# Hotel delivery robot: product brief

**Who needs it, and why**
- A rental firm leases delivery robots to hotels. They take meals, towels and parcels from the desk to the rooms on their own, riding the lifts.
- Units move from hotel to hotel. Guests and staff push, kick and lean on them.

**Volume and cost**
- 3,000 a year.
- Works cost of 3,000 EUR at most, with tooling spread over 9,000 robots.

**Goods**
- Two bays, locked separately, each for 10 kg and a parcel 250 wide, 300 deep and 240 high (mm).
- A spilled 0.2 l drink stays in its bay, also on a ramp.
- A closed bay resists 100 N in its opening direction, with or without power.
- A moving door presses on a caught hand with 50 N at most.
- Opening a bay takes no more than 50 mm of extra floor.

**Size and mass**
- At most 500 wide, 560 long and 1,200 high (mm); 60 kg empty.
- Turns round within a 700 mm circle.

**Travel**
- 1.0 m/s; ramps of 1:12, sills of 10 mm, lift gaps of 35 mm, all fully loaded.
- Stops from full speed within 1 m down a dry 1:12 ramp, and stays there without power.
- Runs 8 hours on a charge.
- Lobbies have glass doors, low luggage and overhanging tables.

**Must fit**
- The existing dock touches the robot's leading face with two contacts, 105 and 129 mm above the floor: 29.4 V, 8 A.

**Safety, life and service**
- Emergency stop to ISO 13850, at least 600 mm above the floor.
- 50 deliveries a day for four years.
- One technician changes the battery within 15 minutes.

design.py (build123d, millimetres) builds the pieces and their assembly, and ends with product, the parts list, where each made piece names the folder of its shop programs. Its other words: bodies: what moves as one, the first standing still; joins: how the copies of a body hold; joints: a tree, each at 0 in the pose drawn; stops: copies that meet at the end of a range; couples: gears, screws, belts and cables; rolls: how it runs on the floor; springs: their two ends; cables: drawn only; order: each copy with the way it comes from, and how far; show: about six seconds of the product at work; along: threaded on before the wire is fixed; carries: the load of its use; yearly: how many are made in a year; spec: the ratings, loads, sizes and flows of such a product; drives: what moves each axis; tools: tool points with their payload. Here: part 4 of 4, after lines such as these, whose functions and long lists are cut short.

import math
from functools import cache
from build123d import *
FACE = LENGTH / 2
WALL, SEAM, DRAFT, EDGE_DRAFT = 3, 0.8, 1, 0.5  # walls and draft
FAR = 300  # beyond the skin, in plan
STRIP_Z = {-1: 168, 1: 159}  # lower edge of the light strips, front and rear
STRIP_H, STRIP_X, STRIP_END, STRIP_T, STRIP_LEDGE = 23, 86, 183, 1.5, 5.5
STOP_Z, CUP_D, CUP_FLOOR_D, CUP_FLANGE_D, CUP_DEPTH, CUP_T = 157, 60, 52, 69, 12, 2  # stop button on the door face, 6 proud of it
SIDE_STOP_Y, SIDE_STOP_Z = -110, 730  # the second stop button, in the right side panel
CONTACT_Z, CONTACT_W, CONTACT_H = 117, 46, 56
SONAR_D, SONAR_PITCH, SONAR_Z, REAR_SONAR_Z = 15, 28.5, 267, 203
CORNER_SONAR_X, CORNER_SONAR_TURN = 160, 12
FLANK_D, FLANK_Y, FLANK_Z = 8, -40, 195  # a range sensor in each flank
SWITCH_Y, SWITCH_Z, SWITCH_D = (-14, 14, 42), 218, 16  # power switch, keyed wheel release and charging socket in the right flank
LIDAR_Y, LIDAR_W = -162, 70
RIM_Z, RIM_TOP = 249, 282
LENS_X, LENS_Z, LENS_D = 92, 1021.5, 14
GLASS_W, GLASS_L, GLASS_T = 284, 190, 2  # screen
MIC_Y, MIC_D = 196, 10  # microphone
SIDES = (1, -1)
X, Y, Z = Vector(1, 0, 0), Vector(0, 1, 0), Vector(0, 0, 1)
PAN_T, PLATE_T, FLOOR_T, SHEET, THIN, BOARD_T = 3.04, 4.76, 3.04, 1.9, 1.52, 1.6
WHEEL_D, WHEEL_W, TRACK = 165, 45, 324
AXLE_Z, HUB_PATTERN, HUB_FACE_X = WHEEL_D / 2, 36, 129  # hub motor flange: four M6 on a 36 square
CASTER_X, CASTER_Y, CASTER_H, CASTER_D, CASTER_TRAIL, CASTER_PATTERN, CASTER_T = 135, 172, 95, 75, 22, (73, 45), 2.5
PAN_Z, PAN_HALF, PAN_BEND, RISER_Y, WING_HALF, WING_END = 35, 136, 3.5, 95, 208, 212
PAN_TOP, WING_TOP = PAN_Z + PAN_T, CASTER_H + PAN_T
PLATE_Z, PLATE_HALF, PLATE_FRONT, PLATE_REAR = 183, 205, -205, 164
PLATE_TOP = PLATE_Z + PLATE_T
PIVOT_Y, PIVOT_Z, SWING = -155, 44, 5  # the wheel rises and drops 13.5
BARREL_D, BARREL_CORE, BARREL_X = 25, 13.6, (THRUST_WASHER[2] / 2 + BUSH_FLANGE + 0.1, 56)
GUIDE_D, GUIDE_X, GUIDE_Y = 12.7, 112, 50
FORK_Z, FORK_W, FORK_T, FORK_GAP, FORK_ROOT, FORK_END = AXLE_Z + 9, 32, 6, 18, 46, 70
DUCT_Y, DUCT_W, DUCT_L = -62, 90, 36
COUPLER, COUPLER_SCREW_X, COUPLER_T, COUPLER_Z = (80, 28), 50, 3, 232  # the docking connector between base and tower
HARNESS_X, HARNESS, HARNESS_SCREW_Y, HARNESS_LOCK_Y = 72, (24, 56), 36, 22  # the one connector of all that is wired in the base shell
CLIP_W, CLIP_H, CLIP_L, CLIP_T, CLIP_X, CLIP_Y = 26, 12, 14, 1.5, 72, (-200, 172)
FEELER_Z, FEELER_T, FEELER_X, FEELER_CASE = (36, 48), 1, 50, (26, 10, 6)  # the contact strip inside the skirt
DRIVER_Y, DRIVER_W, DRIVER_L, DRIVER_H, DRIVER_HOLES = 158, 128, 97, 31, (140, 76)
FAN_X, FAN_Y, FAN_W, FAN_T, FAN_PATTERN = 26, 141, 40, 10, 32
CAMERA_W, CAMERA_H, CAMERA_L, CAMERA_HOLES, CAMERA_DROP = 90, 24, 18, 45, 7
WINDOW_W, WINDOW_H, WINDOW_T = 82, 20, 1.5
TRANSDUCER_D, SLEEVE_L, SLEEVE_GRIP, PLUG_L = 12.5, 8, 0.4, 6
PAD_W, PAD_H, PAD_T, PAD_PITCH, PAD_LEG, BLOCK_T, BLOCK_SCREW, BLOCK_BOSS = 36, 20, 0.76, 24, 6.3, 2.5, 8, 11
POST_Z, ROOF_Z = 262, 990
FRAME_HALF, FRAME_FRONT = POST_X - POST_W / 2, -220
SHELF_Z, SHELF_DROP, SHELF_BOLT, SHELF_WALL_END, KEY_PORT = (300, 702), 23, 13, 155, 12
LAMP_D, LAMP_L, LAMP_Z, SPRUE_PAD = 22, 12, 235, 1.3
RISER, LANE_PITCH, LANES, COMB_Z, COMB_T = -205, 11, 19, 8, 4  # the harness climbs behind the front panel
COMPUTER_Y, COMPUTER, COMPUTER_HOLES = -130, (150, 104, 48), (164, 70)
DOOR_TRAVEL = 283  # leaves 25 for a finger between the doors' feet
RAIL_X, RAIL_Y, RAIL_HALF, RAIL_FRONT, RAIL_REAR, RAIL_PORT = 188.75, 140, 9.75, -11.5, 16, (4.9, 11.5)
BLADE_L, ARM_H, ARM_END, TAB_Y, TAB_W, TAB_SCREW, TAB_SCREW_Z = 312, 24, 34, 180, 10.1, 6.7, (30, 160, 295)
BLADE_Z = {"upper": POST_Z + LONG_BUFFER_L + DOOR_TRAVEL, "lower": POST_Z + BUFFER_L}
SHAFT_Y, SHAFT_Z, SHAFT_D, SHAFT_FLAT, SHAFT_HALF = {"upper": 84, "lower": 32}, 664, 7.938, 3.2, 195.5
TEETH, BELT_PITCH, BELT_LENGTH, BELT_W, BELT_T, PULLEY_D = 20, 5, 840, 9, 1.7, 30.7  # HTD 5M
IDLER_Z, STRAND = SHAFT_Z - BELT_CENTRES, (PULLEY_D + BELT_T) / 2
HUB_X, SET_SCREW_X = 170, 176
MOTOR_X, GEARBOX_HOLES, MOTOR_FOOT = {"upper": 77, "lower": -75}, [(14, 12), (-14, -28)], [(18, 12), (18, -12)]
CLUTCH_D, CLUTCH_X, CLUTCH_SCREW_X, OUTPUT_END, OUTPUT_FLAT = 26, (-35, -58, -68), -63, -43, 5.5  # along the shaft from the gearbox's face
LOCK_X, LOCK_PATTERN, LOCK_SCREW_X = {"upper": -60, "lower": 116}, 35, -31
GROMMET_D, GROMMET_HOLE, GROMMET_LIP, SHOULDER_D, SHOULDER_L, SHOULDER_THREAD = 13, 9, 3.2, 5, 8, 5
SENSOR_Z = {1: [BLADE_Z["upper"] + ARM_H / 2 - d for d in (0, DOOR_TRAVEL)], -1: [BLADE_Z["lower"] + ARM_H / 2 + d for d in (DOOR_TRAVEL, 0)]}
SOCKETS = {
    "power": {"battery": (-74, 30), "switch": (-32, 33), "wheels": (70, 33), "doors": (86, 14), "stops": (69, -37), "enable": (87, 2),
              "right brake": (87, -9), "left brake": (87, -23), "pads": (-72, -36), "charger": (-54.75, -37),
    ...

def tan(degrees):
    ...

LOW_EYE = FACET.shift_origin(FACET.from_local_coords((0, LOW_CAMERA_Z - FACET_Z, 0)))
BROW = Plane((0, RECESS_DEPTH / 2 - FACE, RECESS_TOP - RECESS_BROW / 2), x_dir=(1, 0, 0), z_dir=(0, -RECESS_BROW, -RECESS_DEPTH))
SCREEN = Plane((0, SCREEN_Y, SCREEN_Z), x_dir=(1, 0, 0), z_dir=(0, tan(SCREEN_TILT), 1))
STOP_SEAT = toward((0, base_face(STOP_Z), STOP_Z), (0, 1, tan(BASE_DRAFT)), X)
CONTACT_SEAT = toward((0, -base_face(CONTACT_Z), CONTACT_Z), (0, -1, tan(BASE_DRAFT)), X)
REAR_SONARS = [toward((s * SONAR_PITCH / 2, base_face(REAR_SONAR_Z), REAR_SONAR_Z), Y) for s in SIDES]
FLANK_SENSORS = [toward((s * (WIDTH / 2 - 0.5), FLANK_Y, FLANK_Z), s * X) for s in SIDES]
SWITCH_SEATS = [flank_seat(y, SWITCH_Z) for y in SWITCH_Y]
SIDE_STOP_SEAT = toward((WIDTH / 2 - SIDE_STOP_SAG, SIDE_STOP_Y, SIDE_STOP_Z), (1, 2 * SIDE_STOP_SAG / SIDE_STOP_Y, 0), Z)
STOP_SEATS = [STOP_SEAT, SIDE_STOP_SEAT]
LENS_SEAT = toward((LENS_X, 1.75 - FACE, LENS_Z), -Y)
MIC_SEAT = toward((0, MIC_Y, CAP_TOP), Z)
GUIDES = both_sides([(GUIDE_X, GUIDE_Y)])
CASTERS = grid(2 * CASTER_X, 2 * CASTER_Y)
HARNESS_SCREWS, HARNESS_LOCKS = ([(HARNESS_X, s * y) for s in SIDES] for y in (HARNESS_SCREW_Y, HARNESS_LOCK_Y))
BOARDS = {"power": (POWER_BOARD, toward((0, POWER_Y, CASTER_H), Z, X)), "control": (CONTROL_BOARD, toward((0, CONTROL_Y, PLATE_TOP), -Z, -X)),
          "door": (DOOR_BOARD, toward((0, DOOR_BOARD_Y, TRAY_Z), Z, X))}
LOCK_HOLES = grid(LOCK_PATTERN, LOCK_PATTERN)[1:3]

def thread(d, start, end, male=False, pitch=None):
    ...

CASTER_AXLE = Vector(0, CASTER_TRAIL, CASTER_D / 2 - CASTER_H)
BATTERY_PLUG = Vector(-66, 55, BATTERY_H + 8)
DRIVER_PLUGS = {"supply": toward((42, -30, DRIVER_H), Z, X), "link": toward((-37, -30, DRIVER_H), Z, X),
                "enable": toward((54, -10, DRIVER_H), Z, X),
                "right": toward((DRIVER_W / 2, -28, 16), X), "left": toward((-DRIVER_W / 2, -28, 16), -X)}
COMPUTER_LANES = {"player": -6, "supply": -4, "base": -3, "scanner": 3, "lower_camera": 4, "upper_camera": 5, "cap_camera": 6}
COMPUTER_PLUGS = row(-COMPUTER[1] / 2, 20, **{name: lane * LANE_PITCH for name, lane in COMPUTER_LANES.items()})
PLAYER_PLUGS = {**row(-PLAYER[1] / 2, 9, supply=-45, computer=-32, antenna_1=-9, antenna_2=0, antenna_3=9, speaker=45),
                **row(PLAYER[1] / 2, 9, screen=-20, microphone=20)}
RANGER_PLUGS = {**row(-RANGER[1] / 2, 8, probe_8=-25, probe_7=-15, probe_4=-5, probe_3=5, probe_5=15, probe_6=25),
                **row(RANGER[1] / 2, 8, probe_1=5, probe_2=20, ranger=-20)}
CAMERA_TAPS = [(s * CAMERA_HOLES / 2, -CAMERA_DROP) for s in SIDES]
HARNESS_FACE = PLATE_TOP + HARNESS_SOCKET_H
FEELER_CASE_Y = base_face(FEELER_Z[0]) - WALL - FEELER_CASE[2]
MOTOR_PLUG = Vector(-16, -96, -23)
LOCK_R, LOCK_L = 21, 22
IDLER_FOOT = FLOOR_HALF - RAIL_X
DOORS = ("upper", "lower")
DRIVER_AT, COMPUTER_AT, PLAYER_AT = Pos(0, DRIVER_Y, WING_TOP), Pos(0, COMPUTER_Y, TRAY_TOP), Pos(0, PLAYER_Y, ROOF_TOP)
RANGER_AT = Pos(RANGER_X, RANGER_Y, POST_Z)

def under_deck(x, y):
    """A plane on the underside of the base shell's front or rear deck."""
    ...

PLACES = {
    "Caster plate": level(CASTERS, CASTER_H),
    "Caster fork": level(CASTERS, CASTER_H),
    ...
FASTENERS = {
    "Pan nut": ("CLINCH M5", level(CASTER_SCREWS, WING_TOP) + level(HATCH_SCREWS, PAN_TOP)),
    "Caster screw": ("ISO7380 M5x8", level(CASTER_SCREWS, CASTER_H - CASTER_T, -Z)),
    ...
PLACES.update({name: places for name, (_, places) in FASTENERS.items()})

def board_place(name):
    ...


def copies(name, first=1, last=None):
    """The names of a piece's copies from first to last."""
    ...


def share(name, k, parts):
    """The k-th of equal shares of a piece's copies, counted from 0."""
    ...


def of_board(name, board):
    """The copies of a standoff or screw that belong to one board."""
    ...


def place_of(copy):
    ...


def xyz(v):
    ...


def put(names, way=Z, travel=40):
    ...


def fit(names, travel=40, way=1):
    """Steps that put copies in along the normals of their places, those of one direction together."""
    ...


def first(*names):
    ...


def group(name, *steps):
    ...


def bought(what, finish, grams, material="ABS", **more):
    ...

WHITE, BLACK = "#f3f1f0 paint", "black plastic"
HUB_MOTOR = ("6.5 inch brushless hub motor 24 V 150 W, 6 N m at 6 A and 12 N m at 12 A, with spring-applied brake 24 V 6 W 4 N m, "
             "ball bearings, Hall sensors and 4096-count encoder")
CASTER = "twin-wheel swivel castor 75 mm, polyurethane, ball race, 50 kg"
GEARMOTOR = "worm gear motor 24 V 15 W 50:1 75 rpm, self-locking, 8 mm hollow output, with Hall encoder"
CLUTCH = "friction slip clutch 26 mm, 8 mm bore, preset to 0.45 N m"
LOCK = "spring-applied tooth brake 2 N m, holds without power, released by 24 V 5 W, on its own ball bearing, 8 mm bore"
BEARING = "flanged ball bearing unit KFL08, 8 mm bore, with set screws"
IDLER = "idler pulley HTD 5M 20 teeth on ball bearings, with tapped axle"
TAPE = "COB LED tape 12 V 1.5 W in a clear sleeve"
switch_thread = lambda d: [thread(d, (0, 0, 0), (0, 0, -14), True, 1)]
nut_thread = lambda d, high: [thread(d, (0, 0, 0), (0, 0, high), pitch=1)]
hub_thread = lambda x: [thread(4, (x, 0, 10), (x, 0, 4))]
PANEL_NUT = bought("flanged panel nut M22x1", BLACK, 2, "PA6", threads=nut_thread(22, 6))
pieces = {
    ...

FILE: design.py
    "Hub motor rotor": bought(HUB_MOTOR, "black rubber", 1500, "aluminium"),
    "Caster plate": bought(CASTER, "zinc steel", 190, "steel"),
    "Caster fork": bought(CASTER, "#d8d8d4 plastic", 90, "PA6"),
    "Caster wheels": bought(CASTER, "dark grey plastic", 150, "PA6"),
    "Guide bush": bought("sintered bronze flanged bush 12.7 x 16 x 11.5", "bronze", 8, "bronze"),
    "Lead bush": bought("rubber cable bush 12 x 16 x 27", "black rubber", 3, "rubber"),
    "Battery": bought("lithium-ion battery pack 25.2 V 40 Ah, with protection board, thermistor and XT60 socket", "blue plastic", 5600),
    "Battery pad": bought("self-adhesive EPDM foam pad, 6 mm", "black rubber", 5, "foam"),
    "Wheel driver": bought("two-channel hub motor servo driver 24 V 2 x 15 A, CAN, with enable input", "black anodised aluminium", 450, "aluminium"),
    "Navigation computer": bought("fanless navigation computer 12 V 15 W", "black anodised aluminium", 850, "aluminium"),
    "Screen computer": bought("Android screen computer 12 V 6 W, with Wi-Fi, 4G, lift radio and audio amplifier", "zinc steel", 220, "steel"),
    "Screen": bought("10.1 inch touch display 12 V 4 W with cover glass", "#101216 plastic", 480, "glass"),
    "Laser scanner": bought("laser scanner 25 m, 12 V 3 W", BLACK, 210),
    "Depth camera": bought("depth camera USB 5 V 2 W", BLACK, 70, "aluminium", threads=[thread(3, (x, y, 0), (x, y, 6)) for x, y in CAMERA_TAPS]),
    "Cap camera": bought("barrel camera 14 mm, USB 5 V 0.5 W", BLACK, 6),
    "Microphone": bought("microphone capsule 10 mm", BLACK, 1),
    "Ultrasonic sensor": bought("closed ultrasonic transducer 12.5 mm, 58 kHz, with screened lead", "#202022 plastic", 6),
    "Ultrasonic controller": bought("eight-channel ultrasonic ranging controller 5 V 1 W, RS485, with burst drivers and echo amplifiers", BLACK, 60),
    "Flank sensor": bought("infrared range sensor 8 mm, 5 V", BLACK, 2),
    "End switch": bought("flat inductive proximity switch 5 V, side sensing, 3 mm range", "orange plastic", 8),
    "Bay lamp": bought("LED panel lamp 22 mm, 24 V 1 W", "white plastic", 8, "PC", threads=[thread(LAMP_D, (0, 0, 0), (0, 0, -LAMP_L), True, 1)]),
    "Lamp nut": PANEL_NUT,
    "Shell socket": bought("panel connector, socket half: 6 power contacts of 25 A and 30 signal", BLACK, 35, "PC",
                           threads=[thread(3, (x, y, HARNESS_FACE), (x, y, HARNESS_FACE - 9)) for x, y in HARNESS_LOCKS]),
    "Shell plug": bought("cable connector, keyed plug half: 6 power contacts of 25 A and 30 signal", BLACK, 45, "PC"),
    "Cable clip": bought("self-adhesive cable clip 26 x 12", "white plastic", 2, "PA6"),
    "Contact strip": bought("self-adhesive piezo film contact sensor 12 x 1720, with switching amplifier 12 V 0.1 W; "
                            "its 0.5 A output opens for 2 s on a touch, and on a break", "grey plastic", 30, "TPU"),
    "Waist socket": bought("modular docking connector, socket half: 8 power contacts of 10 A, 24 signal, USB and Ethernet", BLACK, 90, "PC"),
    "Waist plug": bought("modular docking connector, floating plug half: 8 power contacts of 10 A, 24 signal, USB and Ethernet", BLACK, 80, "PC"),
    "Sill brush": bought("self-adhesive brush seal, 8 mm pile", BLACK, 5, "PA6"),
    "Brush strip": bought("self-adhesive brush seal, 6 mm pile", BLACK, 12, "PA6"),
    "Light tape right": bought(TAPE, "white plastic", 3, "TPU"),
    "Light tape left": bought(TAPE, "white plastic", 3, "TPU"),
    "Stop button": bought("emergency stop switch 22 mm, twist release, two closed contacts, 24 V 3 A", "#d3202a plastic", 40,
                          threads=switch_thread(22)),
    "Stop button nut": PANEL_NUT,
    "Power switch": bought("latching push switch 16 mm, 24 V 20 A", "chrome", 20, "steel", threads=switch_thread(SWITCH_D)),
    "Release switch": bought("key switch 16 mm, one changeover contact, 24 V 2 A, key trapped while it is turned", "chrome", 25, "steel",
                             threads=switch_thread(SWITCH_D)),
    "Charging socket": bought("panel socket 16 mm for a 5.5 x 2.5 DC plug, 30 V 5 A", "chrome", 12, "steel", threads=switch_thread(SWITCH_D)),
    "Switch nut": bought("panel nut M16x1", "chrome", 3, "brass", threads=nut_thread(SWITCH_D, 3)),
    "Fan": bought("fan 40 mm 12 V 1 W", BLACK, 15),
    "Speaker": bought("speaker 40 mm 4 ohm 3 W", BLACK, 30),
    "Antenna": bought("self-adhesive flat antenna", BLACK, 2),
    "Door gearmotor": bought(GEARMOTOR, "zinc steel", 340, "steel", threads=[thread(4, (0, y, z), (-8, y, z)) for y, z in GEARBOX_HOLES]),
    "Mount grommet": bought("rubber mounting grommet 5 x 9 x 13, 40 Shore A", "black rubber", 1, "rubber"),
    "Mount screw": bought("socket shoulder screw 5 x 8, M4", "blackened steel", 4, "steel",
                          threads=[thread(4, (0, 0, 0), (0, 0, -SHOULDER_THREAD), True)]),
    "Gearmotor output": bought(GEARMOTOR, "steel", 40, "steel"),
    "Clutch housing": bought(CLUTCH, "black anodised aluminium", 30, "aluminium"),
    "Clutch hub": bought(CLUTCH, "steel", 25, "steel", threads=hub_thread(CLUTCH_SCREW_X)),
    "Lock magnet": bought(LOCK, "zinc steel", 200, "steel", threads=[thread(4, (0, y, z), (-5, y, z)) for y, z in LOCK_HOLES]),
    "Lock armature": bought(LOCK, "steel", 55, "steel", threads=hub_thread(LOCK_SCREW_X)),
    "Bearing flange": bought(BEARING, "zinc", 28, "zinc"),
    "Bearing ring": bought(BEARING, "steel", 12, "steel"),
    "Drive pulley": bought("timing pulley HTD 5M 20 teeth, 8 mm bore", "aluminium", 32, "aluminium",
                           threads=[thread(4, (10, 0, SET_SCREW_X - RAIL_X), (4, 0, SET_SCREW_X - RAIL_X))]),
    "Idler pulley": bought(IDLER, "aluminium", 26, "aluminium"),
    "Idler axle": bought(IDLER, "steel", 16, "steel", threads=[thread(5, (0, 0, IDLER_FOOT), (0, 0, IDLER_FOOT - 10))]),
    "Door belt": bought("timing belt HTD 840-5M-9", "black rubber", 30, "rubber"),
    **{name: {"bought": spec} for name, (spec, _) in FASTENERS.items()},
}

HANDS = ("right", "left")  # as seen from ahead: right is +x
DOOR_LEAF = {"upper": "Upper door-1", "lower": "Lower door-1"}
DOOR_EXTRAS = {"upper": ["Sill brush-1", *copies("Arm screw"), *copies("Clamp insert")], "lower": copies("Clamp screw") + copies("Clamp nut")}
bodies, joints, stops, couples, drives = {"chassis": ["Chassis pan-1"]}, [], [], [], []


def hinge(name, parent, at, axis, members):
    bodies[name] = members
    joints.append({"name": name, "type": "hinge", "on": parent, "moves": name, "at": xyz(at), "axis": xyz(axis)})


for k, hand in enumerate(HANDS):
    carrier, n = f"{hand} suspension", k + 1
    bodies[carrier] = [f"Wheel carrier {hand}-1", f"Hub motor stator-{n}", f"Lead bush-{n}", *share("Guide bush", k, 2), *share("Hub screw", k, 2)]
    joints.append({"name": carrier, "type": "hinge", "on": "chassis", "moves": carrier, "at": [SIDES[k] * sum(BARREL_X) / 2, PIVOT_Y, PIVOT_Z],
                   "axis": [1, 0, 0], "range": [-SWING, SWING]})
    stops += [{"joint": carrier, "at": s * SWING, "between": [f"Wheel carrier {hand}-1", f"{stop} stop-{n}"]}
              for s, stop in zip(SIDES, ("Bump", "Rebound"))]
    hinge(f"{hand} wheel", carrier, (SIDES[k] * TRACK / 2, 0, AXLE_Z), X, [f"Hub motor rotor-{n}"])
    # The speed is the motor's own; the controller keeps to 1 m/s, speeds up at 0.5 m/s2 and takes sills going forward at 0.3 m/s.
    drives.append({"joint": f"{hand} wheel", "by": [f"Hub motor stator-{n}", f"Hub motor rotor-{n}"], "rated": 6, "peak": 12, "speed": 1080,
                   "brake": True})
for n, (x, y) in enumerate(CASTERS, 1):
    hinge(f"caster swivel {n}", "chassis", (x, y, CASTER_H - 10), Z, [f"Caster fork-{n}"])
    hinge(f"caster wheel {n}", f"caster swivel {n}", Vector(x, y, CASTER_H) + CASTER_AXLE, X, [f"Caster wheels-{n}"])
for k, door in enumerate(DOORS):
    leaf, shaft, n, way = f"{door} door", f"{door} shaft", k + 1, -SIDES[k]
    bodies[leaf] = [DOOR_LEAF[door], f"Door carrier right-{n}", f"Door carrier left-{n}",
                    *(c for name in ("Door slider", "Belt clamp", "Slider screw", "Door screw") for c in share(name, k, 2)), *DOOR_EXTRAS[door]]
    joints.append({"name": leaf, "type": "slide", "on": "chassis", "moves": leaf, "at": [0, RAIL_Y, BLADE_Z[door] + BLADE_L / 2], "axis": [0, 0, 1],
                   "range": sorted([0, way * DOOR_TRAVEL])})
    low, high = (0, DOOR_TRAVEL) if way > 0 else (-DOOR_TRAVEL, 0)
    below, above = ("Door buffer", "Long buffer")[::way]
    stops += [{"joint": leaf, "at": low, "between": [f"Door slider-{4 * k + 1}", f"{below}-1"]},
              {"joint": leaf, "at": high, "between": [f"Door slider-{4 * k + 2}", f"{above}-3"]}]
    hinge(shaft, "chassis", (0, SHAFT_Y[door], SHAFT_Z), X,
          [*(f"{name}-{n}" for name in ("Cross shaft", "Gearmotor output", "Clutch housing", "Clutch hub", "Lock armature")),
           *share("Drive pulley", k, 2), *share("Bearing ring", k, 2), *share("Set screw", k, 4), *copies("Set screw", 5)[k::2]])
    # The shaft drives the door, through both belts and their clamps; it is listed as following the door by one of them
    couples.append({"follows": shaft, "drive": leaf, "ratio": 360 / (TEETH * BELT_PITCH),
                    "between": [f"Drive pulley-{2 * k + 1}", f"Belt clamp-{2 * k + 1}"], "belt": f"Door belt-{2 * k + 1}"})
    for m, (hand, s) in enumerate(zip(HANDS, SIDES), 2 * k + 1):
        hinge(f"{door} {hand} idler", "chassis", (s * RAIL_X, SHAFT_Y[door], IDLER_Z), X, [f"Idler pulley-{m}"])
        couples.append({"follows": f"{door} {hand} idler", "drive": shaft, "between": [f"Idler pulley-{m}", f"Drive pulley-{m}"],
                        "belt": f"Door belt-{m}"})
    # The clutch slips at 28 N on the belts, so that an edge presses with under 40 N, the door's own weight included, and a hand can
    # push it back. The door board opens one door at a time, reverses it when the motor's current rises, and keeps its lock lifted until it is shut.
    # Without power the lock's springs hold the door with 125 N, and the self-locking worm adds 28 N through the clutch.
    drives.append({"joint": leaf, "by": [f"Door gearmotor-{n}", f"Gearmotor output-{n}"], "rated": 28, "peak": 28, "speed": 125, "brake": True})


def joined(how, names, to):
    """A join of each copy to one piece, or to the copies of a list in equal shares."""
    to = [to] if isinstance(to, str) else to
    return [[name, to[k * len(to) // len(names)], how] for k, name in enumerate(names)]


joins = [
    *(j for board, plate in zip(BOARDS, ("Chassis pan-1", "Deck plate-1", "Drive tray-1"))
      for j in joined("press", of_board("Board standoff", board), plate)),
    *joined("press", copies("Pan nut") + copies("Driver nut"), "Chassis pan-1"),
    *joined("press", copies("Strap nut"), "Battery tray-1"),
    *joined("press", copies("Frame nut"), [*copies("Bay shelf"), "Drive tray-1", "Drive tray-1"]),
    *joined("press", copies("Shelf nut"), copies("Bay shelf")),
    *joined("press", copies("Tray nut"), "Drive tray-1"),
    *joined("press", copies("Roof nut"), "Roof plate-1"),
    *joined("press", copies("Cap insert"), "Top cap-1"),  # knurled, and pressed in hot
    *(join for bush in ("Guide bush", "Lead bush") for join in joined("press", copies(bush), [f"Wheel carrier {hand}-1" for hand in HANDS])),
    *joined("press", copies("Bump stop"), copies("Guide post")),
    *joined("press", copies("Rebound stop"), copies("Guide post")),
    *joined("press", copies("Door buffer"), 2 * copies("Door rail")),
    *joined("press", copies("Long buffer"), 2 * copies("Door rail")),
    *joined("press", copies("Sensor sleeve"), ["Base shell-1", *3 * ["Tower rim-1"]]),
    *joined("press", copies("Ultrasonic sensor"), copies("Sensor sleeve")),
    *joined("press", copies("Clevis nut"), "Pivot clevis-1"),
    *joined("press", copies("Clamp nut"), [f"Door carrier {hand}-2" for hand in HANDS[::-1]]),
    *joined("press", copies("Clamp insert"), copies("Belt clamp", 1, 2)),
    *joined("snap", copies("Mount grommet"), copies("Motor bracket")),
    *joined("glue", ["Contact strip-1", *copies("Cable clip")], "Base shell-1"),
    ["Sill brush-1", "Upper door-1", "glue"],
    ["Button cup-2", "Side panel right-1", "glue"],
    ["Battery pad-1", "Battery strap-1", "glue"],
    *joined("glue", copies("Charging pad"), "Contact block-1"),
    *joined("glue", copies("Cable comb"), copies("Bay shelf")),
    *joined("glue", copies("Brush strip"), [f"Side panel {hand}-1" for hand in HANDS]),
    *joined("glue", [*copies("Light strip right"), *copies("Light strip left"), *copies("Flank sensor"), "Button cup-1", "Deck grille-1"],
            "Base shell-1"),
    *(j for hand in HANDS for j in joined("glue", copies(f"Light tape {hand}"), copies(f"Light strip {hand}"))),
    *joined("glue", copies("Camera window"), ["Base shell-1", "Front panel-1"]),
    *joined("glue", [*copies("Antenna"), "Screen-1", "Cap camera-1", "Microphone-1"], "Top cap-1"),
    *joined("rests", copies("Spill tray"), copies("Bay liner")),
]


def suspension_steps():
    """Both carriers go onto their pin, and nose first through the riser's window; the clevis then comes over the pin from ahead."""
    arms = [step for k, (hand, s) in enumerate(zip(HANDS, SIDES)) for step in (
        group(f"{hand} arm", first(f"Wheel carrier {hand}-1"), *fit(share("Guide bush", k, 2), 20), put(f"Lead bush-{k + 1}", s * X, 40)),
        put(f"@{hand} arm", s * X, 70))]
    return [group("arms", first("Pivot pin-1"), put("Pivot washer-1", X, 70), *arms),
            {"put": ["@arms"], "turn": {"at": [0, PIVOT_Y, PIVOT_Z], "axis": [1, 0, 0], "angle": 6}, "path": [[0, 75, 20], [0, 0, 120]]},
            group("clevis", first("Pivot clevis-1"), *fit(copies("Clevis nut"), 70)), put("@clevis", -Y, 90),
            *fit(copies("Clevis screw") + copies("Pivot screw"), 20),
            *(put(f"Rebound stop-{n}", s * X, 50) for n, s in enumerate(SIDES, 1)),
            put(copies("Guide post") + copies("Wing pillar"), Z, 80), *fit(copies("Pan screw"), 20),
            *(put(unit(("Hub motor stator", "Hub motor rotor"), n), s * X) for n, s in enumerate(SIDES, 1)), *fit(copies("Hub screw")),
            put(copies("Bump stop"), Z, 90), put(copies("Suspension spring"), Z, 110)]


def shelf_steps(k):
    return [first(f"Bay shelf-{k + 1}"), *fit(share("Frame nut", k, 4) + share("Shelf nut", k, 2), 10), put(f"Cable comb-{k + 1}", -Y)]


def liner_steps(k):
    n = k + 1
    return [group(f"liner {n}", first(f"Bay liner-{n}"), put(f"Bay lamp-{n}", Y, 420), put(f"Lamp nut-{n}", -Y, 20)), put(f"@liner {n}", Z, 780),
            *fit(share("Liner screw", k, 2), 20), put(f"Spill tray-{n}", Y, 420)]


def door_steps(k):
    door, n = DOORS[k], k + 1
    carriers = [f"Door carrier {hand}-{n}" for hand in HANDS]
    if door == "upper":
        steps = [put("Sill brush-1", -Z), put(carriers, -Y, 60)]
    else:
        steps = [step for j, name in enumerate(carriers) for step in (
            group(f"lower carrier {j + 1}", first(name), *fit(share("Clamp nut", 1 - j, 2), 10)), put(f"@lower carrier {j + 1}", -Y, 60))]
    return [group(f"{door} door set", first(DOOR_LEAF[door]), *steps, *fit(share("Door screw", k, 2), 20),
                  *fit(share("Door slider", k, 2), 30), *fit(share("Slider screw", k, 2), 20)),
            put(f"@{door} door set", Z, 780)]


def upper_clamp_steps(k):
    """An upper clamp goes through its belt's loop and onto the teeth from behind; the door's arm later comes down over it."""
    n, s = k + 1, SIDES[k]
    return [group(f"upper clamp {n}", first(f"Belt clamp-{n}"), *fit(share("Clamp insert", k, 2), 20)),
            {"put": [f"@upper clamp {n}"], "path": [[-s * 15.3, 0, 0], [0, -STRAND, 0], [s * 60, 0, 0]]}]


def mount_steps(k, parts):
    """A bracket takes its two grommets, and then the gearmotor or the lock."""
    return [first(f"Motor bracket-{k + 1}"), *fit(share("Mount grommet", k, 4), 20), put(parts, -X), *fit(share("Mount screw", k, 4), 20)]


def motor_steps(k):
    n = k + 1
    return [group(f"door motor {n}", *mount_steps(k, unit(("Door gearmotor", "Gearmotor output"), n)),
                  put(unit(("Clutch housing", "Clutch hub"), n), -X)),
            put(f"@door motor {n}", Z, 100),
            group(f"door lock {n}", *mount_steps(k + 2, unit(("Lock magnet", "Lock armature"), n))),
            put(f"@door lock {n}", Z, 100)]


def strip_steps():
    steps = []
    for hand in HANDS:
        for n, way in enumerate((Y, -Y), 1):
            steps += [group(f"{hand} light {n}", first(f"Light strip {hand}-{n}"), put(f"Light tape {hand}-{n}", -way, 70)),
                      put(f"@{hand} light {n}", way, 70)]
    return steps


def stop_steps(n):
    """A stop button is screwed into its cup, which is then glued into its cover."""
    way = STOP_SEATS[n - 1].z_dir
    return [group(f"stop {n}", first(f"Button cup-{n}"), put(f"Stop button-{n}", way, 70), put(f"Stop button nut-{n}", -way, 50)),
            put(f"@stop {n}", way, 60)]


def side_steps(k):
    hand, s = HANDS[k], SIDES[k]
    return [group(f"{hand} side", first(f"Side panel {hand}-1"), put(f"Brush strip-{k + 1}", -s * X), *(stop_steps(2) if k == 0 else ())),
            {"put": [f"@{hand} side"], "path": [[0, 0, 8], [s * 50, 0, 0]]}]


def unit(names, k):
    return [f"{name}-{k}" for name in names]


# For service, casters come off from below, and the battery's hatch opens the way to the hub motors' screws and the base controller.
# Four screws from below free the whole tower, whose connector parts as it is lifted. Scanner, shell plug and base shell then come off
# upward, and lay open power board, wheel driver, fan and speaker; the deck stays on.
# The doors are locked without power, and are opened from the screen. Four screws inside the upper bay then free the cap, which lifts
# 200 on its leads to be unplugged, and the panels lift off. The right one first stands off 50, for its stop button to be unplugged.
tower = group(
    "tower", first("Floor plate-1"), put(["Waist plug-1", "Ultrasonic controller-1"], Z, 100),
    *fit(share("Coupler screw", 1, 2) + copies("Ranger screw")), put(copies("Slot post"), -Z), *fit(share("Slot post screw", 1, 2), 70),
    *(put(unit(("Idler axle", "Idler pulley"), n), Z, 50) for n in range(1, 5)), *fit(copies("Idler washer"), 10), *fit(copies("Idler screw"), 20),
    *(step for k in (0, 1) for step in (
        group(f"rail {k + 1}", first(f"Door rail-{k + 1}"), put(unit(("Door buffer", "Long buffer"), k + 1), -Z, 90),
              *fit(share("End switch", k, 2), 20),
              *fit(share("Switch screw", k, 2), 20)),
        put(f"@rail {k + 1}", Z, 60))), *fit(share("Rail screw", 0, 2), 20),
    # The lower shelf's walls square the posts before they are screwed down.
    group("posts", *shelf_steps(0), *(put(share("Tower post", k, 2), s * X) for k, s in enumerate(SIDES)), *fit(share("Frame bolt", 0, 4))),
    put("@posts", Z, 780), *fit(share("Post screw", 0, 2), 20),
    group("rim", first("Tower rim-1"), *fit(copies("Sensor sleeve", 3), 20), *fit(copies("Ultrasonic sensor", 3), 20)), put("@rim", -Z, 110),
    *fit(copies("Rim screw"), 60), *liner_steps(0),
    put("Bay fascia-1", Z, 780), *fit(share("Sill screw", 0, 2), 50),
    *door_steps(1),
    group("door drives", first("Drive tray-1"), *fit(copies("Frame nut", 9) + copies("Tray nut"), 10),
          *fit(of_board("Board standoff", "door"), 20, -1),
          *(put(unit(("Bearing flange", "Bearing ring"), n), place_of(f"Bearing flange-{n}").z_dir, 20) for n in range(1, 5)),
          *fit(copies("Bearing screw"), 20),
          put(["Navigation computer-1", "Door board-1"], Z, 100), *motor_steps(0), *motor_steps(1),
          # The shafts line up gearmotors and locks while their brackets are still loose.
          put(copies("Cross shaft"), X, 400), *fit(copies("Tray screw") + of_board("Board screw", "door")), *fit(copies("Set screw", 5), 30)),
    put("@door drives", Z, 440), *fit(copies("Frame bolt", 9)),
    *fit(copies("Drive pulley")), *fit(copies("Set screw", 1, 4), 20),
    # The endless belts go over the pulleys' flanges with the idlers at the top of their slots; these are then set down and tightened.
    {"put": copies("Door belt"), "in_place": "threaded"}, *fit(copies("Belt clamp", 3)), *fit(copies("Clamp screw")),
    *upper_clamp_steps(0), *upper_clamp_steps(1),
    group("upper bay", *shelf_steps(1), *liner_steps(1)), put("@upper bay", Z, 400), *fit(share("Frame bolt", 1, 4)),
    *fit(share("Sill screw", 1, 2), 50),
    *door_steps(0), *fit(copies("Arm screw")), put(copies("Door buffer", 3) + copies("Long buffer", 3), Z, 90),
    group("roof", first("Roof plate-1"), *fit(copies("Roof nut"), 10), put("Screen computer-1"), *fit(copies("Roof screw")),
          *fit(["Depth camera-2"], 20), *fit(share("Camera screw", 1, 2), 20)),
    put("@roof", Z, 60), *fit(share("Post screw", 1, 2) + share("Rail screw", 1, 2)),
    group("front", first("Front panel-1"), *fit(["Camera window-2"], 40, -1)),
    {"put": ["@front"], "turn": {"at": [0, -FACE, RIM_TOP], "axis": [1, 0, 0], "angle": 5}, "path": [[0, 0, 9], [0, -90, 0]]},
    *side_steps(0), *side_steps(1), *fit(copies("Panel screw") + copies("Side panel screw")),
    group("cap", first("Top cap-1"), put("Cap camera-1", -Y, 20), put("Microphone-1", Z, 20), put(copies("Antenna") + copies("Cap insert"), -Z, 60),
          put("Screen-1", SCREEN.z_dir, 30)),
    # The cap's leads are plugged while it is held 200 above the roof, and fold into their loops as it comes down.
    put("@cap", Z, 70),
    # With 24 V on the waist plug to lift its lock, the upper door is run down.
    {"put": copies("Cap screw"), "path": [[0, 0, -40], [0, FAR, 0]], "aside": {copy: [0, 0, -DOOR_TRAVEL] for copy in bodies["upper door"]}})

order = [
    first("Chassis pan-1"),
    *fit(of_board("Board standoff", "power"), 20, -1), *fit(copies("Pan nut") + copies("Driver nut"), 10),
    *suspension_steps(),
    put("Wheel driver-1", Z, 120), *fit(copies("Driver screw")),
    put("Power board-1", Z, 120), *fit(of_board("Board screw", "power")),
    group("deck", first("Deck plate-1"), *fit(of_board("Board standoff", "control"), 20, -1),
          group("lower camera", first("Camera bracket-1"), *fit(["Depth camera-1"]), *fit(share("Camera screw", 0, 2), 10)),
          put("@lower camera", -Z), *fit(copies("Bracket screw")),
          put(["Shell socket-1", "Waist socket-1"]), *fit(share("Coupler screw", 0, 2) + copies("Socket screw"), 60),
          put(["Fan-1", "Speaker-1", "Base controller-1"], -Z), *fit(copies("Fan screw") + of_board("Board screw", "control"))),
    # The deck's leads are now plugged into power board and wheel driver, in sight, from the open ends of the chassis.
    put("@deck", Z, 60), *fit(copies("Deck screw")),
    # The shell is wired on the bench; most of its leads lie in its clips, and all end in one plug, which waits in the hand hole.
    group("base cover", first("Base shell-1"), *strip_steps(), put("Deck grille-1"), *fit(["Camera window-1"], 30, -1),
          *fit(copies("Sensor sleeve", 1, 2), 20), *fit(copies("Ultrasonic sensor", 1, 2) + copies("Flank sensor"), 20),
          *fit(["Power switch-1", "Release switch-1", "Charging socket-1"]), *fit(copies("Switch nut")),
          *stop_steps(1),
          group("contacts", first("Contact block-1"), *fit(copies("Charging pad"), 20)), put("@contacts", CONTACT_SEAT.z_dir, 30),
          put("Contact bar-1", -CONTACT_SEAT.z_dir, 20), *fit(copies("Contact screw"), 20),
          *fit(copies("Cable clip"), 200), put("Contact strip-1", -Z, 30)),
    {"put": ["@base cover"], "path": [[0, 0, 16], [0, -11, 0], [0, 0, 240]]}, *fit(copies("Shell screw"), 80),
    put("Shell plug-1", Z, 70), *fit(copies("Plug screw"), 70),
    *(put(unit(("Caster plate", "Caster fork", "Caster wheels"), n), -Z, 110) for n in range(1, 5)), *fit(copies("Caster screw"), 110),
    # The scanner's lead is drawn up through deck and shell, and plugged into its underside first.
    put("Laser scanner-1", Z, 80), *fit(copies("Scanner screw"), 60),
    tower, put("@tower", Z, 90), *fit(share("Slot post screw", 0, 2), 200),
    group("battery", first("Battery tray-1"), *fit(copies("Strap nut"), 10), put("Battery-1"),
          group("strap", first("Battery strap-1"), put("Battery pad-1", -Z, 120)), put("@strap", Z, 120), *fit(copies("Strap screw"))),
    put("@battery", -Z, 130), *fit(copies("Hatch screw"), 20),
]


def lead(d, *corners, finish="black rubber", moving=None):
    """A cable through these corners, each rounded at over three diameters. moving: the body that its first end rides on."""
    points = [Vector(c) for c in corners]
    ways = [(b - a).normalized() for a, b in zip(points, points[1:])]
    through = [(points[0], ways[0])]
    for corner, before, after in zip(points[1:], ways, ways[1:]):
        back = 3.3 * d * tan(before.get_angle(after) / 2)
        through += [(corner - before * back, before), (corner + after * back, after)]
    through.append((points[-1], ways[-1]))
    return {"d": d, "finish": finish,
            "through": [[moving if moving and k < 2 else "chassis", xyz(p), xyz(way)] for k, (p, way) in enumerate(through)]}


def socket(board, name, z):
    """From a board's socket straight up or down to height z."""
    mouth = (board_place(board) * Pos(*SOCKETS[board][name], BOARD_T + 4)).position
    return [tuple(mouth), (mouth.X, mouth.Y, z)]


def into(board, name, z):
    return socket(board, name, z)[::-1]


def plug(unit, place, lead_in):
    """Straight into a unit's plug, from so far in front of it."""
    return [tuple((unit * Pos(place.offset(d).origin)).position) for d in (lead_in, PLUG_L)]


def to_computer(name):
    """From the waist plug up to a plug of the navigation computer."""
    ends = plug(COMPUTER_AT, COMPUTER_PLUGS[name], COMPUTER_Y - COMPUTER[1] / 2 - RISER)
    return riser(name, COMPUTER_LANES[name], ends[0][2]) + ends[1:]


def from_computer(name, z):
    """Out of a plug of the navigation computer, and up its lane to height z."""
    ends = plug(COMPUTER_AT, COMPUTER_PLUGS[name], COMPUTER_Y - COMPUTER[1] / 2 - RISER)
    return [*ends[::-1], (ends[0][0], RISER, z)]


def to_player(name, lead_in=68):
    return plug(PLAYER_AT, PLAYER_PLUGS[name], lead_in)


# Where each lead meets the docking connector: its x, and its row
WAIST_PINS = {"supply": (-28, -1), "player": (-8, -1), "doors": (10, -1), "lower_camera": (26, -1), "probe_2": (-32, 1), "probe_1": (-25, 1),
              "ranger": (-17, 1), "base": (-8, 1), "link": (4, 1), "scanner": (22, 1), "speaker": (32, 1), "stop": (35, -1)}


def to_waist(name, z):
    """From height z up into the waist socket."""
    x, row = WAIST_PINS[name]
    return [(x, DUCT_Y + 7 * row, z), (x, DUCT_Y + 7 * row, PLATE_Z)]


def from_waist(name):
    """Up out of the waist plug, to under the lower bay."""
    x, row = WAIST_PINS[name]
    return [(x, DUCT_Y + 7 * row, z) for z in (POST_Z + COUPLER_T, 284 + 3 * row)]


def riser(name, lane, z):
    """From the waist plug forward under the lower bay, and up behind the front panel in its lane of the combs."""
    start = from_waist(name)
    return [*start, (lane * LANE_PITCH, RISER, start[1][2]), (lane * LANE_PITCH, RISER, z)]


def to_shell_socket(x, y, z):
    """From height z up into the shell socket, at x, y from its middle."""
    return [(HARNESS_X + x, y, z), (HARNESS_X + x, y, PLATE_Z)]


def to_shell_plug(way, aside):
    """Into the side of the shell plug that looks that way, out of a dip that lets the plug rise into the hand hole."""
    mouth = Vector(HARNESS_X + (way.X * HARNESS[0] / 2 or aside), way.Y * HARNESS[1] / 2 or aside, SWITCH_Z)
    return [mouth + 50 * way - 24 * Z, mouth + 20 * way, mouth]


def through_clip(s, end, aside, y):
    """From y through the clip under one corner of the base shell, and on to the plug."""
    eye = under_deck(s * CLIP_X + aside, CLIP_Y[end > 0]).offset(CLIP_H / 2).origin
    onward = to_shell_plug(end * Y, aside) if s > 0 else [(eye.X, end * 12, OVER), *to_shell_plug(-X, end * 12)]
    return [(eye.X, y, eye.Z), eye - end * CLIP_L * Y, *onward]


def to_antenna(k):
    """From the screen computer, in a loop over the roof's other leads."""
    ends, (x, y, z) = to_player(f"antenna_{k}", 20), PLACES["Antenna"][k - 1].origin
    s, row, lift = math.copysign(1, x), -10 * k, PLAYER_Z + 4 + 2 * k
    loop = [(ends[0][0], row), (x + s * 30, row), (x + s * 30, row - 70), (x - s * 45, row - 70), (x - s * 45, y + 60), (x, y + 40)]
    return [*ends[::-1], *((*p, lift) for p in loop), (x, y + 28, z - 1)]


def to_rim_probe(n, lead_in):
    """From the ultrasonic controller to a transducer of the rim. The outermost stand ahead of the posts, and are met from the side."""
    seat, ends = SONARS[n - 1], plug(RANGER_AT, RANGER_PLUGS[f"probe_{n}"], lead_in)
    back = Vector(behind(seat, 11))
    if abs(back.X) < CORNER_SONAR_X:
        return [*ends[::-1], (back.X, -200, SONAR_Z), back]
    side, x = Vector(behind(seat, 9.5)), math.copysign(FRAME_HALF - 11, back.X)
    return [*ends[::-1], (x, -190, SONAR_Z), (x, side.Y, SONAR_Z), side - X * math.copysign(TRANSDUCER_D / 2, x)]


def into_frame(x):
    """Into the front side of the fan or the speaker."""
    return [(x, FAN_Y - FAN_W / 2 - d, PLATE_Z - FAN_T / 2) for d in (15, 0)]


def behind(seat, depth, x=0):
    return tuple(seat.from_local_coords((x, 0, -depth)))


RED, GREY = "red rubber", "grey rubber"
UNDER, BELOW, OVER, ALLEY = 168, 156, 200, 89  # under the deck plate, below the base controller, over the deck plate, beside the battery
PLAYER_Z = to_player("supply")[0][2]
SONARS = PLACES["Ultrasonic sensor"]
EYE_PLUG = -WALL - WINDOW_T - CAMERA_L / 2
SIDE_STOP_BACK = Vector(behind(SIDE_STOP_SEAT, CUP_DEPTH + 30))  # the side stop button is met from the side, ahead of the bay's liner

# Supply rails, all:
#   24 V     battery 25.2 V 40 Ah, through the 20 A fuse and the power switch; 16.5 A at most
#   stops    12 V through the contact strip's output to both closed contacts of each stop button, the two buttons in series,
#            and from these to every relay coil. With the tower off, this chain is open and the base stays braked.
#            A touch on the skirt or a button thus cuts the drives and the wheel driver's enable and applies the brakes, at once, without
#            software and whatever the release key says. The robot backs and turns on the spot at 0.2 m/s at most, measured at its corners.
#   drives   24 V behind a 15 A fuse and two stop relays (16 A) in series, each on its own contact of both buttons and its own output of the
#            base controller: wheel driver, set to draw 12 A (12 A of phase current to each hub motor at a sill); two door motors of 0.7 A.
#            To arm, the controller closes the first relay and the precharge relay one at a time: a rail that rises shows a welded contact.
#            Both then charge it through 33 ohm; the second relay closes only if it passes 80% within 0.5 s, and the precharge opens.
#   brakes   24 V 0.5 A through a 2 A fuse and a relay of their own, whose contact is read; parking drops this relay alone.
#            The release key takes the wheel driver's enable away and closes that relay for pushing. The controller allows it only at rest
#            and on the level, and brakes again above 0.5 m/s or after ten minutes.
#   logic    24 V behind a 5 A fuse: the converters, and the door board with its lamps and the lock of a door that is not shut (0.4 A)
#   12 V     two converters on the power board, 3 A each: navigation computer with scanner and cameras 1.9 A;
#            screen computer with screen, stop chain, and base controller with light tapes and fan, 1.7 A
#   5 V      a converter on the base controller (range sensors, logic, 0.6 A) and one on the door board (end switches, encoders, logic, 0.2 A)
#   charge   29.4 V 8 A from the pads, through a 10 A fuse, or 3 A from the socket, through a 5 A fuse; then Schottky diodes.
#            Both reach the battery ahead of the power switch and need nothing from it; bleeders keep both dead from the inside.
#            The robot counts as docked only while the pads stand above the battery's voltage and their shunt shows current.
# Hub motors and their encoders: wheel driver, on CAN from the base controller. Brakes, stop buttons, contact strip and release key: power board.
# Door motors, their encoders, the locks, the end switches and the bay lamps: door board, on CAN too. Transducers: ultrasonic controller,
# on RS485 from the base controller, which also has the flank sensors, light tapes and fan. Scanner and cameras: navigation computer.
# Screen, speaker, microphone and antennas: screen computer. All that passes between base and tower goes through the docking connector,
# and all that is fixed to the base shell through the shell's plug and socket.
cables = [
    # the battery's lead runs over it to the far side, and so is long enough to be unplugged below the hatch
    lead(6, *socket("power", "battery", UNDER), (BATTERY_PLUG.X, BATTERY_PLUG.Y, UNDER), BATTERY_PLUG + PAN_Z * Z, finish=RED),
    lead(6, *socket("power", "wheels", 160), (ALLEY, -90, 160), (ALLEY, 110, 160), *plug(DRIVER_AT, DRIVER_PLUGS["supply"], 31), finish=RED),
    lead(2, *socket("power", "enable", UNDER), (ALLEY, 120, UNDER), *plug(DRIVER_AT, DRIVER_PLUGS["enable"], 39), finish=GREY),
    # each hub motor's lead and its brake's, with a loop for the carrier's swing
    *(lead(5, (s * HUB_FACE_X, 1, AXLE_Z), (s * ALLEY, 1, AXLE_Z), (s * ALLEY, 35, 62), (s * ALLEY, 65, 135), (s * ALLEY, 90, 135),
           *plug(DRIVER_AT, DRIVER_PLUGS[hand], ALLEY - DRIVER_W / 2), moving=f"{hand} suspension")
      for hand, s in zip(HANDS, SIDES)),
    *(lead(2.5, (s * HUB_FACE_X, -4, AXLE_Z), (s * ALLEY, -4, AXLE_Z), (s * ALLEY, -30, 68), (s * ALLEY, -50, 134), (x, y, 134),
           *into("power", f"{hand} brake", 134), moving=f"{hand} suspension")
      for hand, s, (x, y) in zip(HANDS, SIDES, ((108, -166), (-ALLEY, -180)))),
    lead(4, *socket("power", "link", BELOW - 4), *into("control", "link", BELOW - 4), finish=GREY),
    lead(3, *socket("control", "wheels", BELOW), *plug(DRIVER_AT, DRIVER_PLUGS["link"], BELOW - WING_TOP - DRIVER_H), finish=GREY),
    lead(2, *socket("control", "fan", BELOW + 6), (-FAN_X, 85, BELOW + 6), *into_frame(-FAN_X)),
    # in the base shell, to its plug
    *(lead(d, behind(seat, length), behind(seat, length + 22), *to_shell_plug(X, aside), finish=finish)
      for seat, length, d, aside, finish in zip(SWITCH_SEATS, (30, 30, 20), (6, 3, 3), (-12, 10, 20), (RED, GREY, RED))),
    lead(2, behind(FLANK_SENSORS[0], 10), behind(FLANK_SENSORS[0], 40), *to_shell_plug(X, -22)),
    lead(2, behind(FLANK_SENSORS[1], 10), behind(FLANK_SENSORS[1], 40), (-GUIDE_X, 0, FLANK_Z), *to_shell_plug(-X, 0)),
    *(lead(3, *((x, -235, CONTACT_Z + s * PAD_PITCH / 2) for x in (PAD_W / 2, CLIP_X + aside)), *through_clip(1, -1, aside, -235), finish=finish)
      for s, aside, finish in zip(SIDES, (-3, 2), (RED, "black rubber"))),
    *(lead(2, *((s * 114, end * y, STRIP_Z[end] + STRIP_H / 2) for y in (240.5, 222)), *through_clip(s, end, 6, end * 222))
      for s in SIDES for end in SIDES),
    lead(3, behind(STOP_SEAT, CUP_DEPTH + 38), *((x, 183, STOP_Z) for x in (0, 45)), (CLIP_X - 7, 200, 185), *through_clip(1, 1, -7, 200), finish=RED),
    *(lead(2, behind(seat, 11), (seat.origin.X, y, REAR_SONAR_Z), *through_clip(1, 1, aside, y))
      for seat, aside, y in zip(REAR_SONARS, (0, -3), (218, 212))),
    lead(2, *((FEELER_X, FEELER_CASE_Y + 2 - d, z) for d, z in ((0, FEELER_Z[1] - 1), (4, 100))), (CLIP_X + 3, 230, 190), *through_clip(1, 1, 3, 230)),
    # in the base, to the shell socket
    *(lead(d, *socket(board, name, z), *to_shell_socket(x, y, z), finish=finish) for board, name, d, x, y, z, finish in (
        ("power", "switch", 6, -5, -21, 160, RED), ("power", "pads", 4, -5, -10, 143, RED), ("power", "charger", 3, 4, -10, 147, RED),
        ("control", "shell", 3, -5, 6, BELOW, GREY))),
    lead(4, *socket("power", "stops", 152), (80, -150, 152), *to_shell_socket(8, -21, 152), finish=GREY),
    # in the base, to the waist socket
    lead(4, *socket("power", "doors", UNDER - 4), *to_waist("doors", UNDER - 4), finish=RED),
    lead(4, *socket("power", "computer", UNDER), *to_waist("supply", UNDER), finish=RED),
    lead(4, *socket("power", "player", UNDER), *to_waist("player", UNDER), finish=RED),
    lead(3, *socket("power", "stops", 157), *to_waist("stop", 157), finish=GREY),
    *(lead(3, *socket("control", "tower", BELOW), *to_waist(name, BELOW), finish=GREY) for name in ("link", "base", "ranger")),
    # the scanner's lead has a loop, on which the scanner lifts clear of the shell
    lead(4, (0, LIDAR_Y, PLATE_TOP), *((x, LIDAR_Y + y, 138) for x, y in ((0, 0), (62, 0), (62, 30), (22, 30))), (22, -92, 138), (22, -92, UNDER),
         *to_waist("scanner", UNDER)),
    lead(4, behind(LOW_EYE, -EYE_PLUG, CAMERA_W / 2), behind(LOW_EYE, -EYE_PLUG, 74), (74, -185, UNDER), *to_waist("lower_camera", UNDER)),
    lead(2.5, *into_frame(FAN_X)[::-1], (59, 75, UNDER), (59, -30, UNDER), *to_waist("speaker", UNDER)),
    *(lead(2, *to_shell_socket(x, 18, z)[::-1], *to_waist(f"probe_{n}", z)) for n, x, z in ((1, 5, 144), (2, -4, 147))),
    # in the tower, the ultrasonic controller and its transducers
    *(lead(d, *from_waist(name), (-70, -30, 280), *plug(RANGER_AT, RANGER_PLUGS[name], lead_in))
      for name, d, lead_in in (("ranger", 3, 50), ("probe_1", 2, 40), ("probe_2", 2, 30))),
    *(lead(2, *to_rim_probe(n, lead_in)) for n, lead_in in ((3, 27), (4, 34), (5, 20), (6, 13), (7, 20), (8, 14))),
    # up to the drive tray
    lead(4, *riser("doors", -2, 674), *into("door", "supply", 674), finish=RED),
    lead(3, *riser("link", 1, 674), *into("door", "link", 674), finish=GREY),
    lead(4, *to_computer("supply"), finish=RED),
    lead(3, *to_computer("base"), finish=GREY),
    lead(4, *to_computer("scanner")),
    lead(4, *to_computer("lower_camera")),
    # door motors, locks, end switches and bay lamps
    lead(3, (MOTOR_X["upper"] + MOTOR_PLUG.X, SHAFT_Y["upper"] + MOTOR_PLUG.Y, SHAFT_Z + MOTOR_PLUG.Z), (MOTOR_X["upper"] + MOTOR_PLUG.X, -56, 641),
         (34, -56, 641), *into("door", "upper motor", 641)),
    lead(3, (MOTOR_X["lower"] + MOTOR_PLUG.X, SHAFT_Y["lower"] + MOTOR_PLUG.Y, SHAFT_Z + MOTOR_PLUG.Z), (MOTOR_X["lower"] + MOTOR_PLUG.X, -84, 641),
         (-91, -84, 672), *into("door", "lower motor", 672)),
    lead(2, *((LOCK_X["lower"] - LOCK_L / 2, SHAFT_Y["lower"], z) for z in (SHAFT_Z - LOCK_R, 612)), (34, SHAFT_Y["lower"], 612), (34, 24, 634),
         *into("door", "lower lock", 634)),
    lead(2, *((LOCK_X["upper"] - 6, SHAFT_Y["upper"] - LOCK_R - d, SHAFT_Z) for d in (0, 14)), (-34, 30, 634), *into("door", "upper lock", 634)),
    *(lead(2.5, (s * RAIL_X, 124.5, SENSOR_Z[s][0] + 11), (s * RAIL_X, 124.5, 660), (s * 140, 124.5, 660), (s * 15, 116, 640),
           *into("door", f"{door} ends", 640)) for door, s in zip(DOORS, SIDES)),
    *(lead(2.5, (s * RAIL_X, 124.5, SENSOR_Z[s][1] + 11), (s * RAIL_X, 124.5, SENSOR_Z[s][0] - 11)) for s in SIDES),
    *(lead(2, behind(lamp, LAMP_L), (0, RISER, lamp.origin.Z), (0, RISER, z), *into("door", "lamps", z))
      for lamp, z in zip(PLACES["Bay lamp"], (668, 680))),
    # to the side stop button, behind the front post, with a loop on which its panel stands off to be plugged
    lead(3, *riser("stop", 8, 790), (105, -192, 790), *((SIDE_STOP_BACK.X, -192, z) for z in (790, SIDE_STOP_Z)), SIDE_STOP_BACK - 10 * Y,
         finish=GREY),
    # on up to the roof
    lead(4, *riser("player", -7, PLAYER_Z), *to_player("supply"), finish=RED),
    lead(2.5, *riser("speaker", 9, PLAYER_Z), *to_player("speaker")),
    lead(4, *from_computer("player", PLAYER_Z), *to_player("computer"), finish=GREY),
    lead(4, *from_computer("upper_camera", 800), (80, RISER, BROW.origin.Z + 11), behind(BROW, -EYE_PLUG, CAMERA_W / 2)),
    # all that is fixed in the cap has a loop on the roof, on which the cap lifts 200
    lead(3, *from_computer("cap_camera", 800), (86, RISER, 860), *((x, y, PLAYER_Z + 4) for x, y in ((86, RISER), (86, -60), (115, -60))),
         (115, -90, LENS_Z), behind(LENS_SEAT, 50), behind(LENS_SEAT, 16)),
    lead(4, *to_player("screen", 28)[::-1], (-105, 140, PLAYER_Z), (-105, 40, PLAYER_Z), (-75, 40, PLAYER_Z + 14),
         *(SCREEN.from_local_coords((-75, 30, -d)) for d in (26, GLASS_T + 7))),
    lead(2, *to_player("microphone", 18)[::-1], *((x, y, PLAYER_Z) for x, y in ((85, 130), (85, 100), (105, 100), (105, 150), (0, 150), (0, MIC_Y))),
         behind(MIC_SEAT, 6)),
    *(lead(1.2, *to_antenna(k), finish=GREY) for k in (1, 2, 3)),
]

product = {
    "name": "Hotel delivery robot",
    "yearly": 3000,
    "pieces": pieces,
    "bodies": bodies,
    "joins": joins,
    "joints": joints,
    "stops": stops,
    "couples": couples,
    "drives": drives,
    "springs": [{"copy": f"Suspension spring-{k + 1}", "from": [f"{HANDS[k]} suspension", [x, y, FORK_Z]], "to": ["chassis", [x, y, PLATE_Z]]}
                for k, (x, y) in enumerate(GUIDES)],
    "rolls": {"along": [0, -1, 0], "wheels": [[f"{hand} wheel", f"Hub motor rotor-{n}"] for n, hand in enumerate(HANDS, 1)]
              + [[f"caster wheel {n}", f"Caster wheels-{n}"] for n in range(1, 5)]},
    "tools": [{"on": f"Spill tray-{n}", "at": [0, 15, z + 100], "payload_kg": 10} for n, z in enumerate(SHELF_Z, 1)],
    "carries": [{"on": [name], "newtons": 100} for name in copies("Spill tray")],
    "cables": cables,
    "order": order,
    "show": [{"move": {"roll": 700}, "seconds": 1.6},
             {"move": {"upper door": -DOOR_TRAVEL}, "light": True, "seconds": 1.2}, {"move": {"upper door": 0}, "seconds": 1},
             {"move": {"lower door": DOOR_TRAVEL}, "seconds": 1.2}, {"move": {"lower door": 0}, "seconds": 1}],
    "spec": {"size": [442, 500, 1051], "grams": 52000, "volts": 25.2, "watts": 92, "run_hours": 8},
}
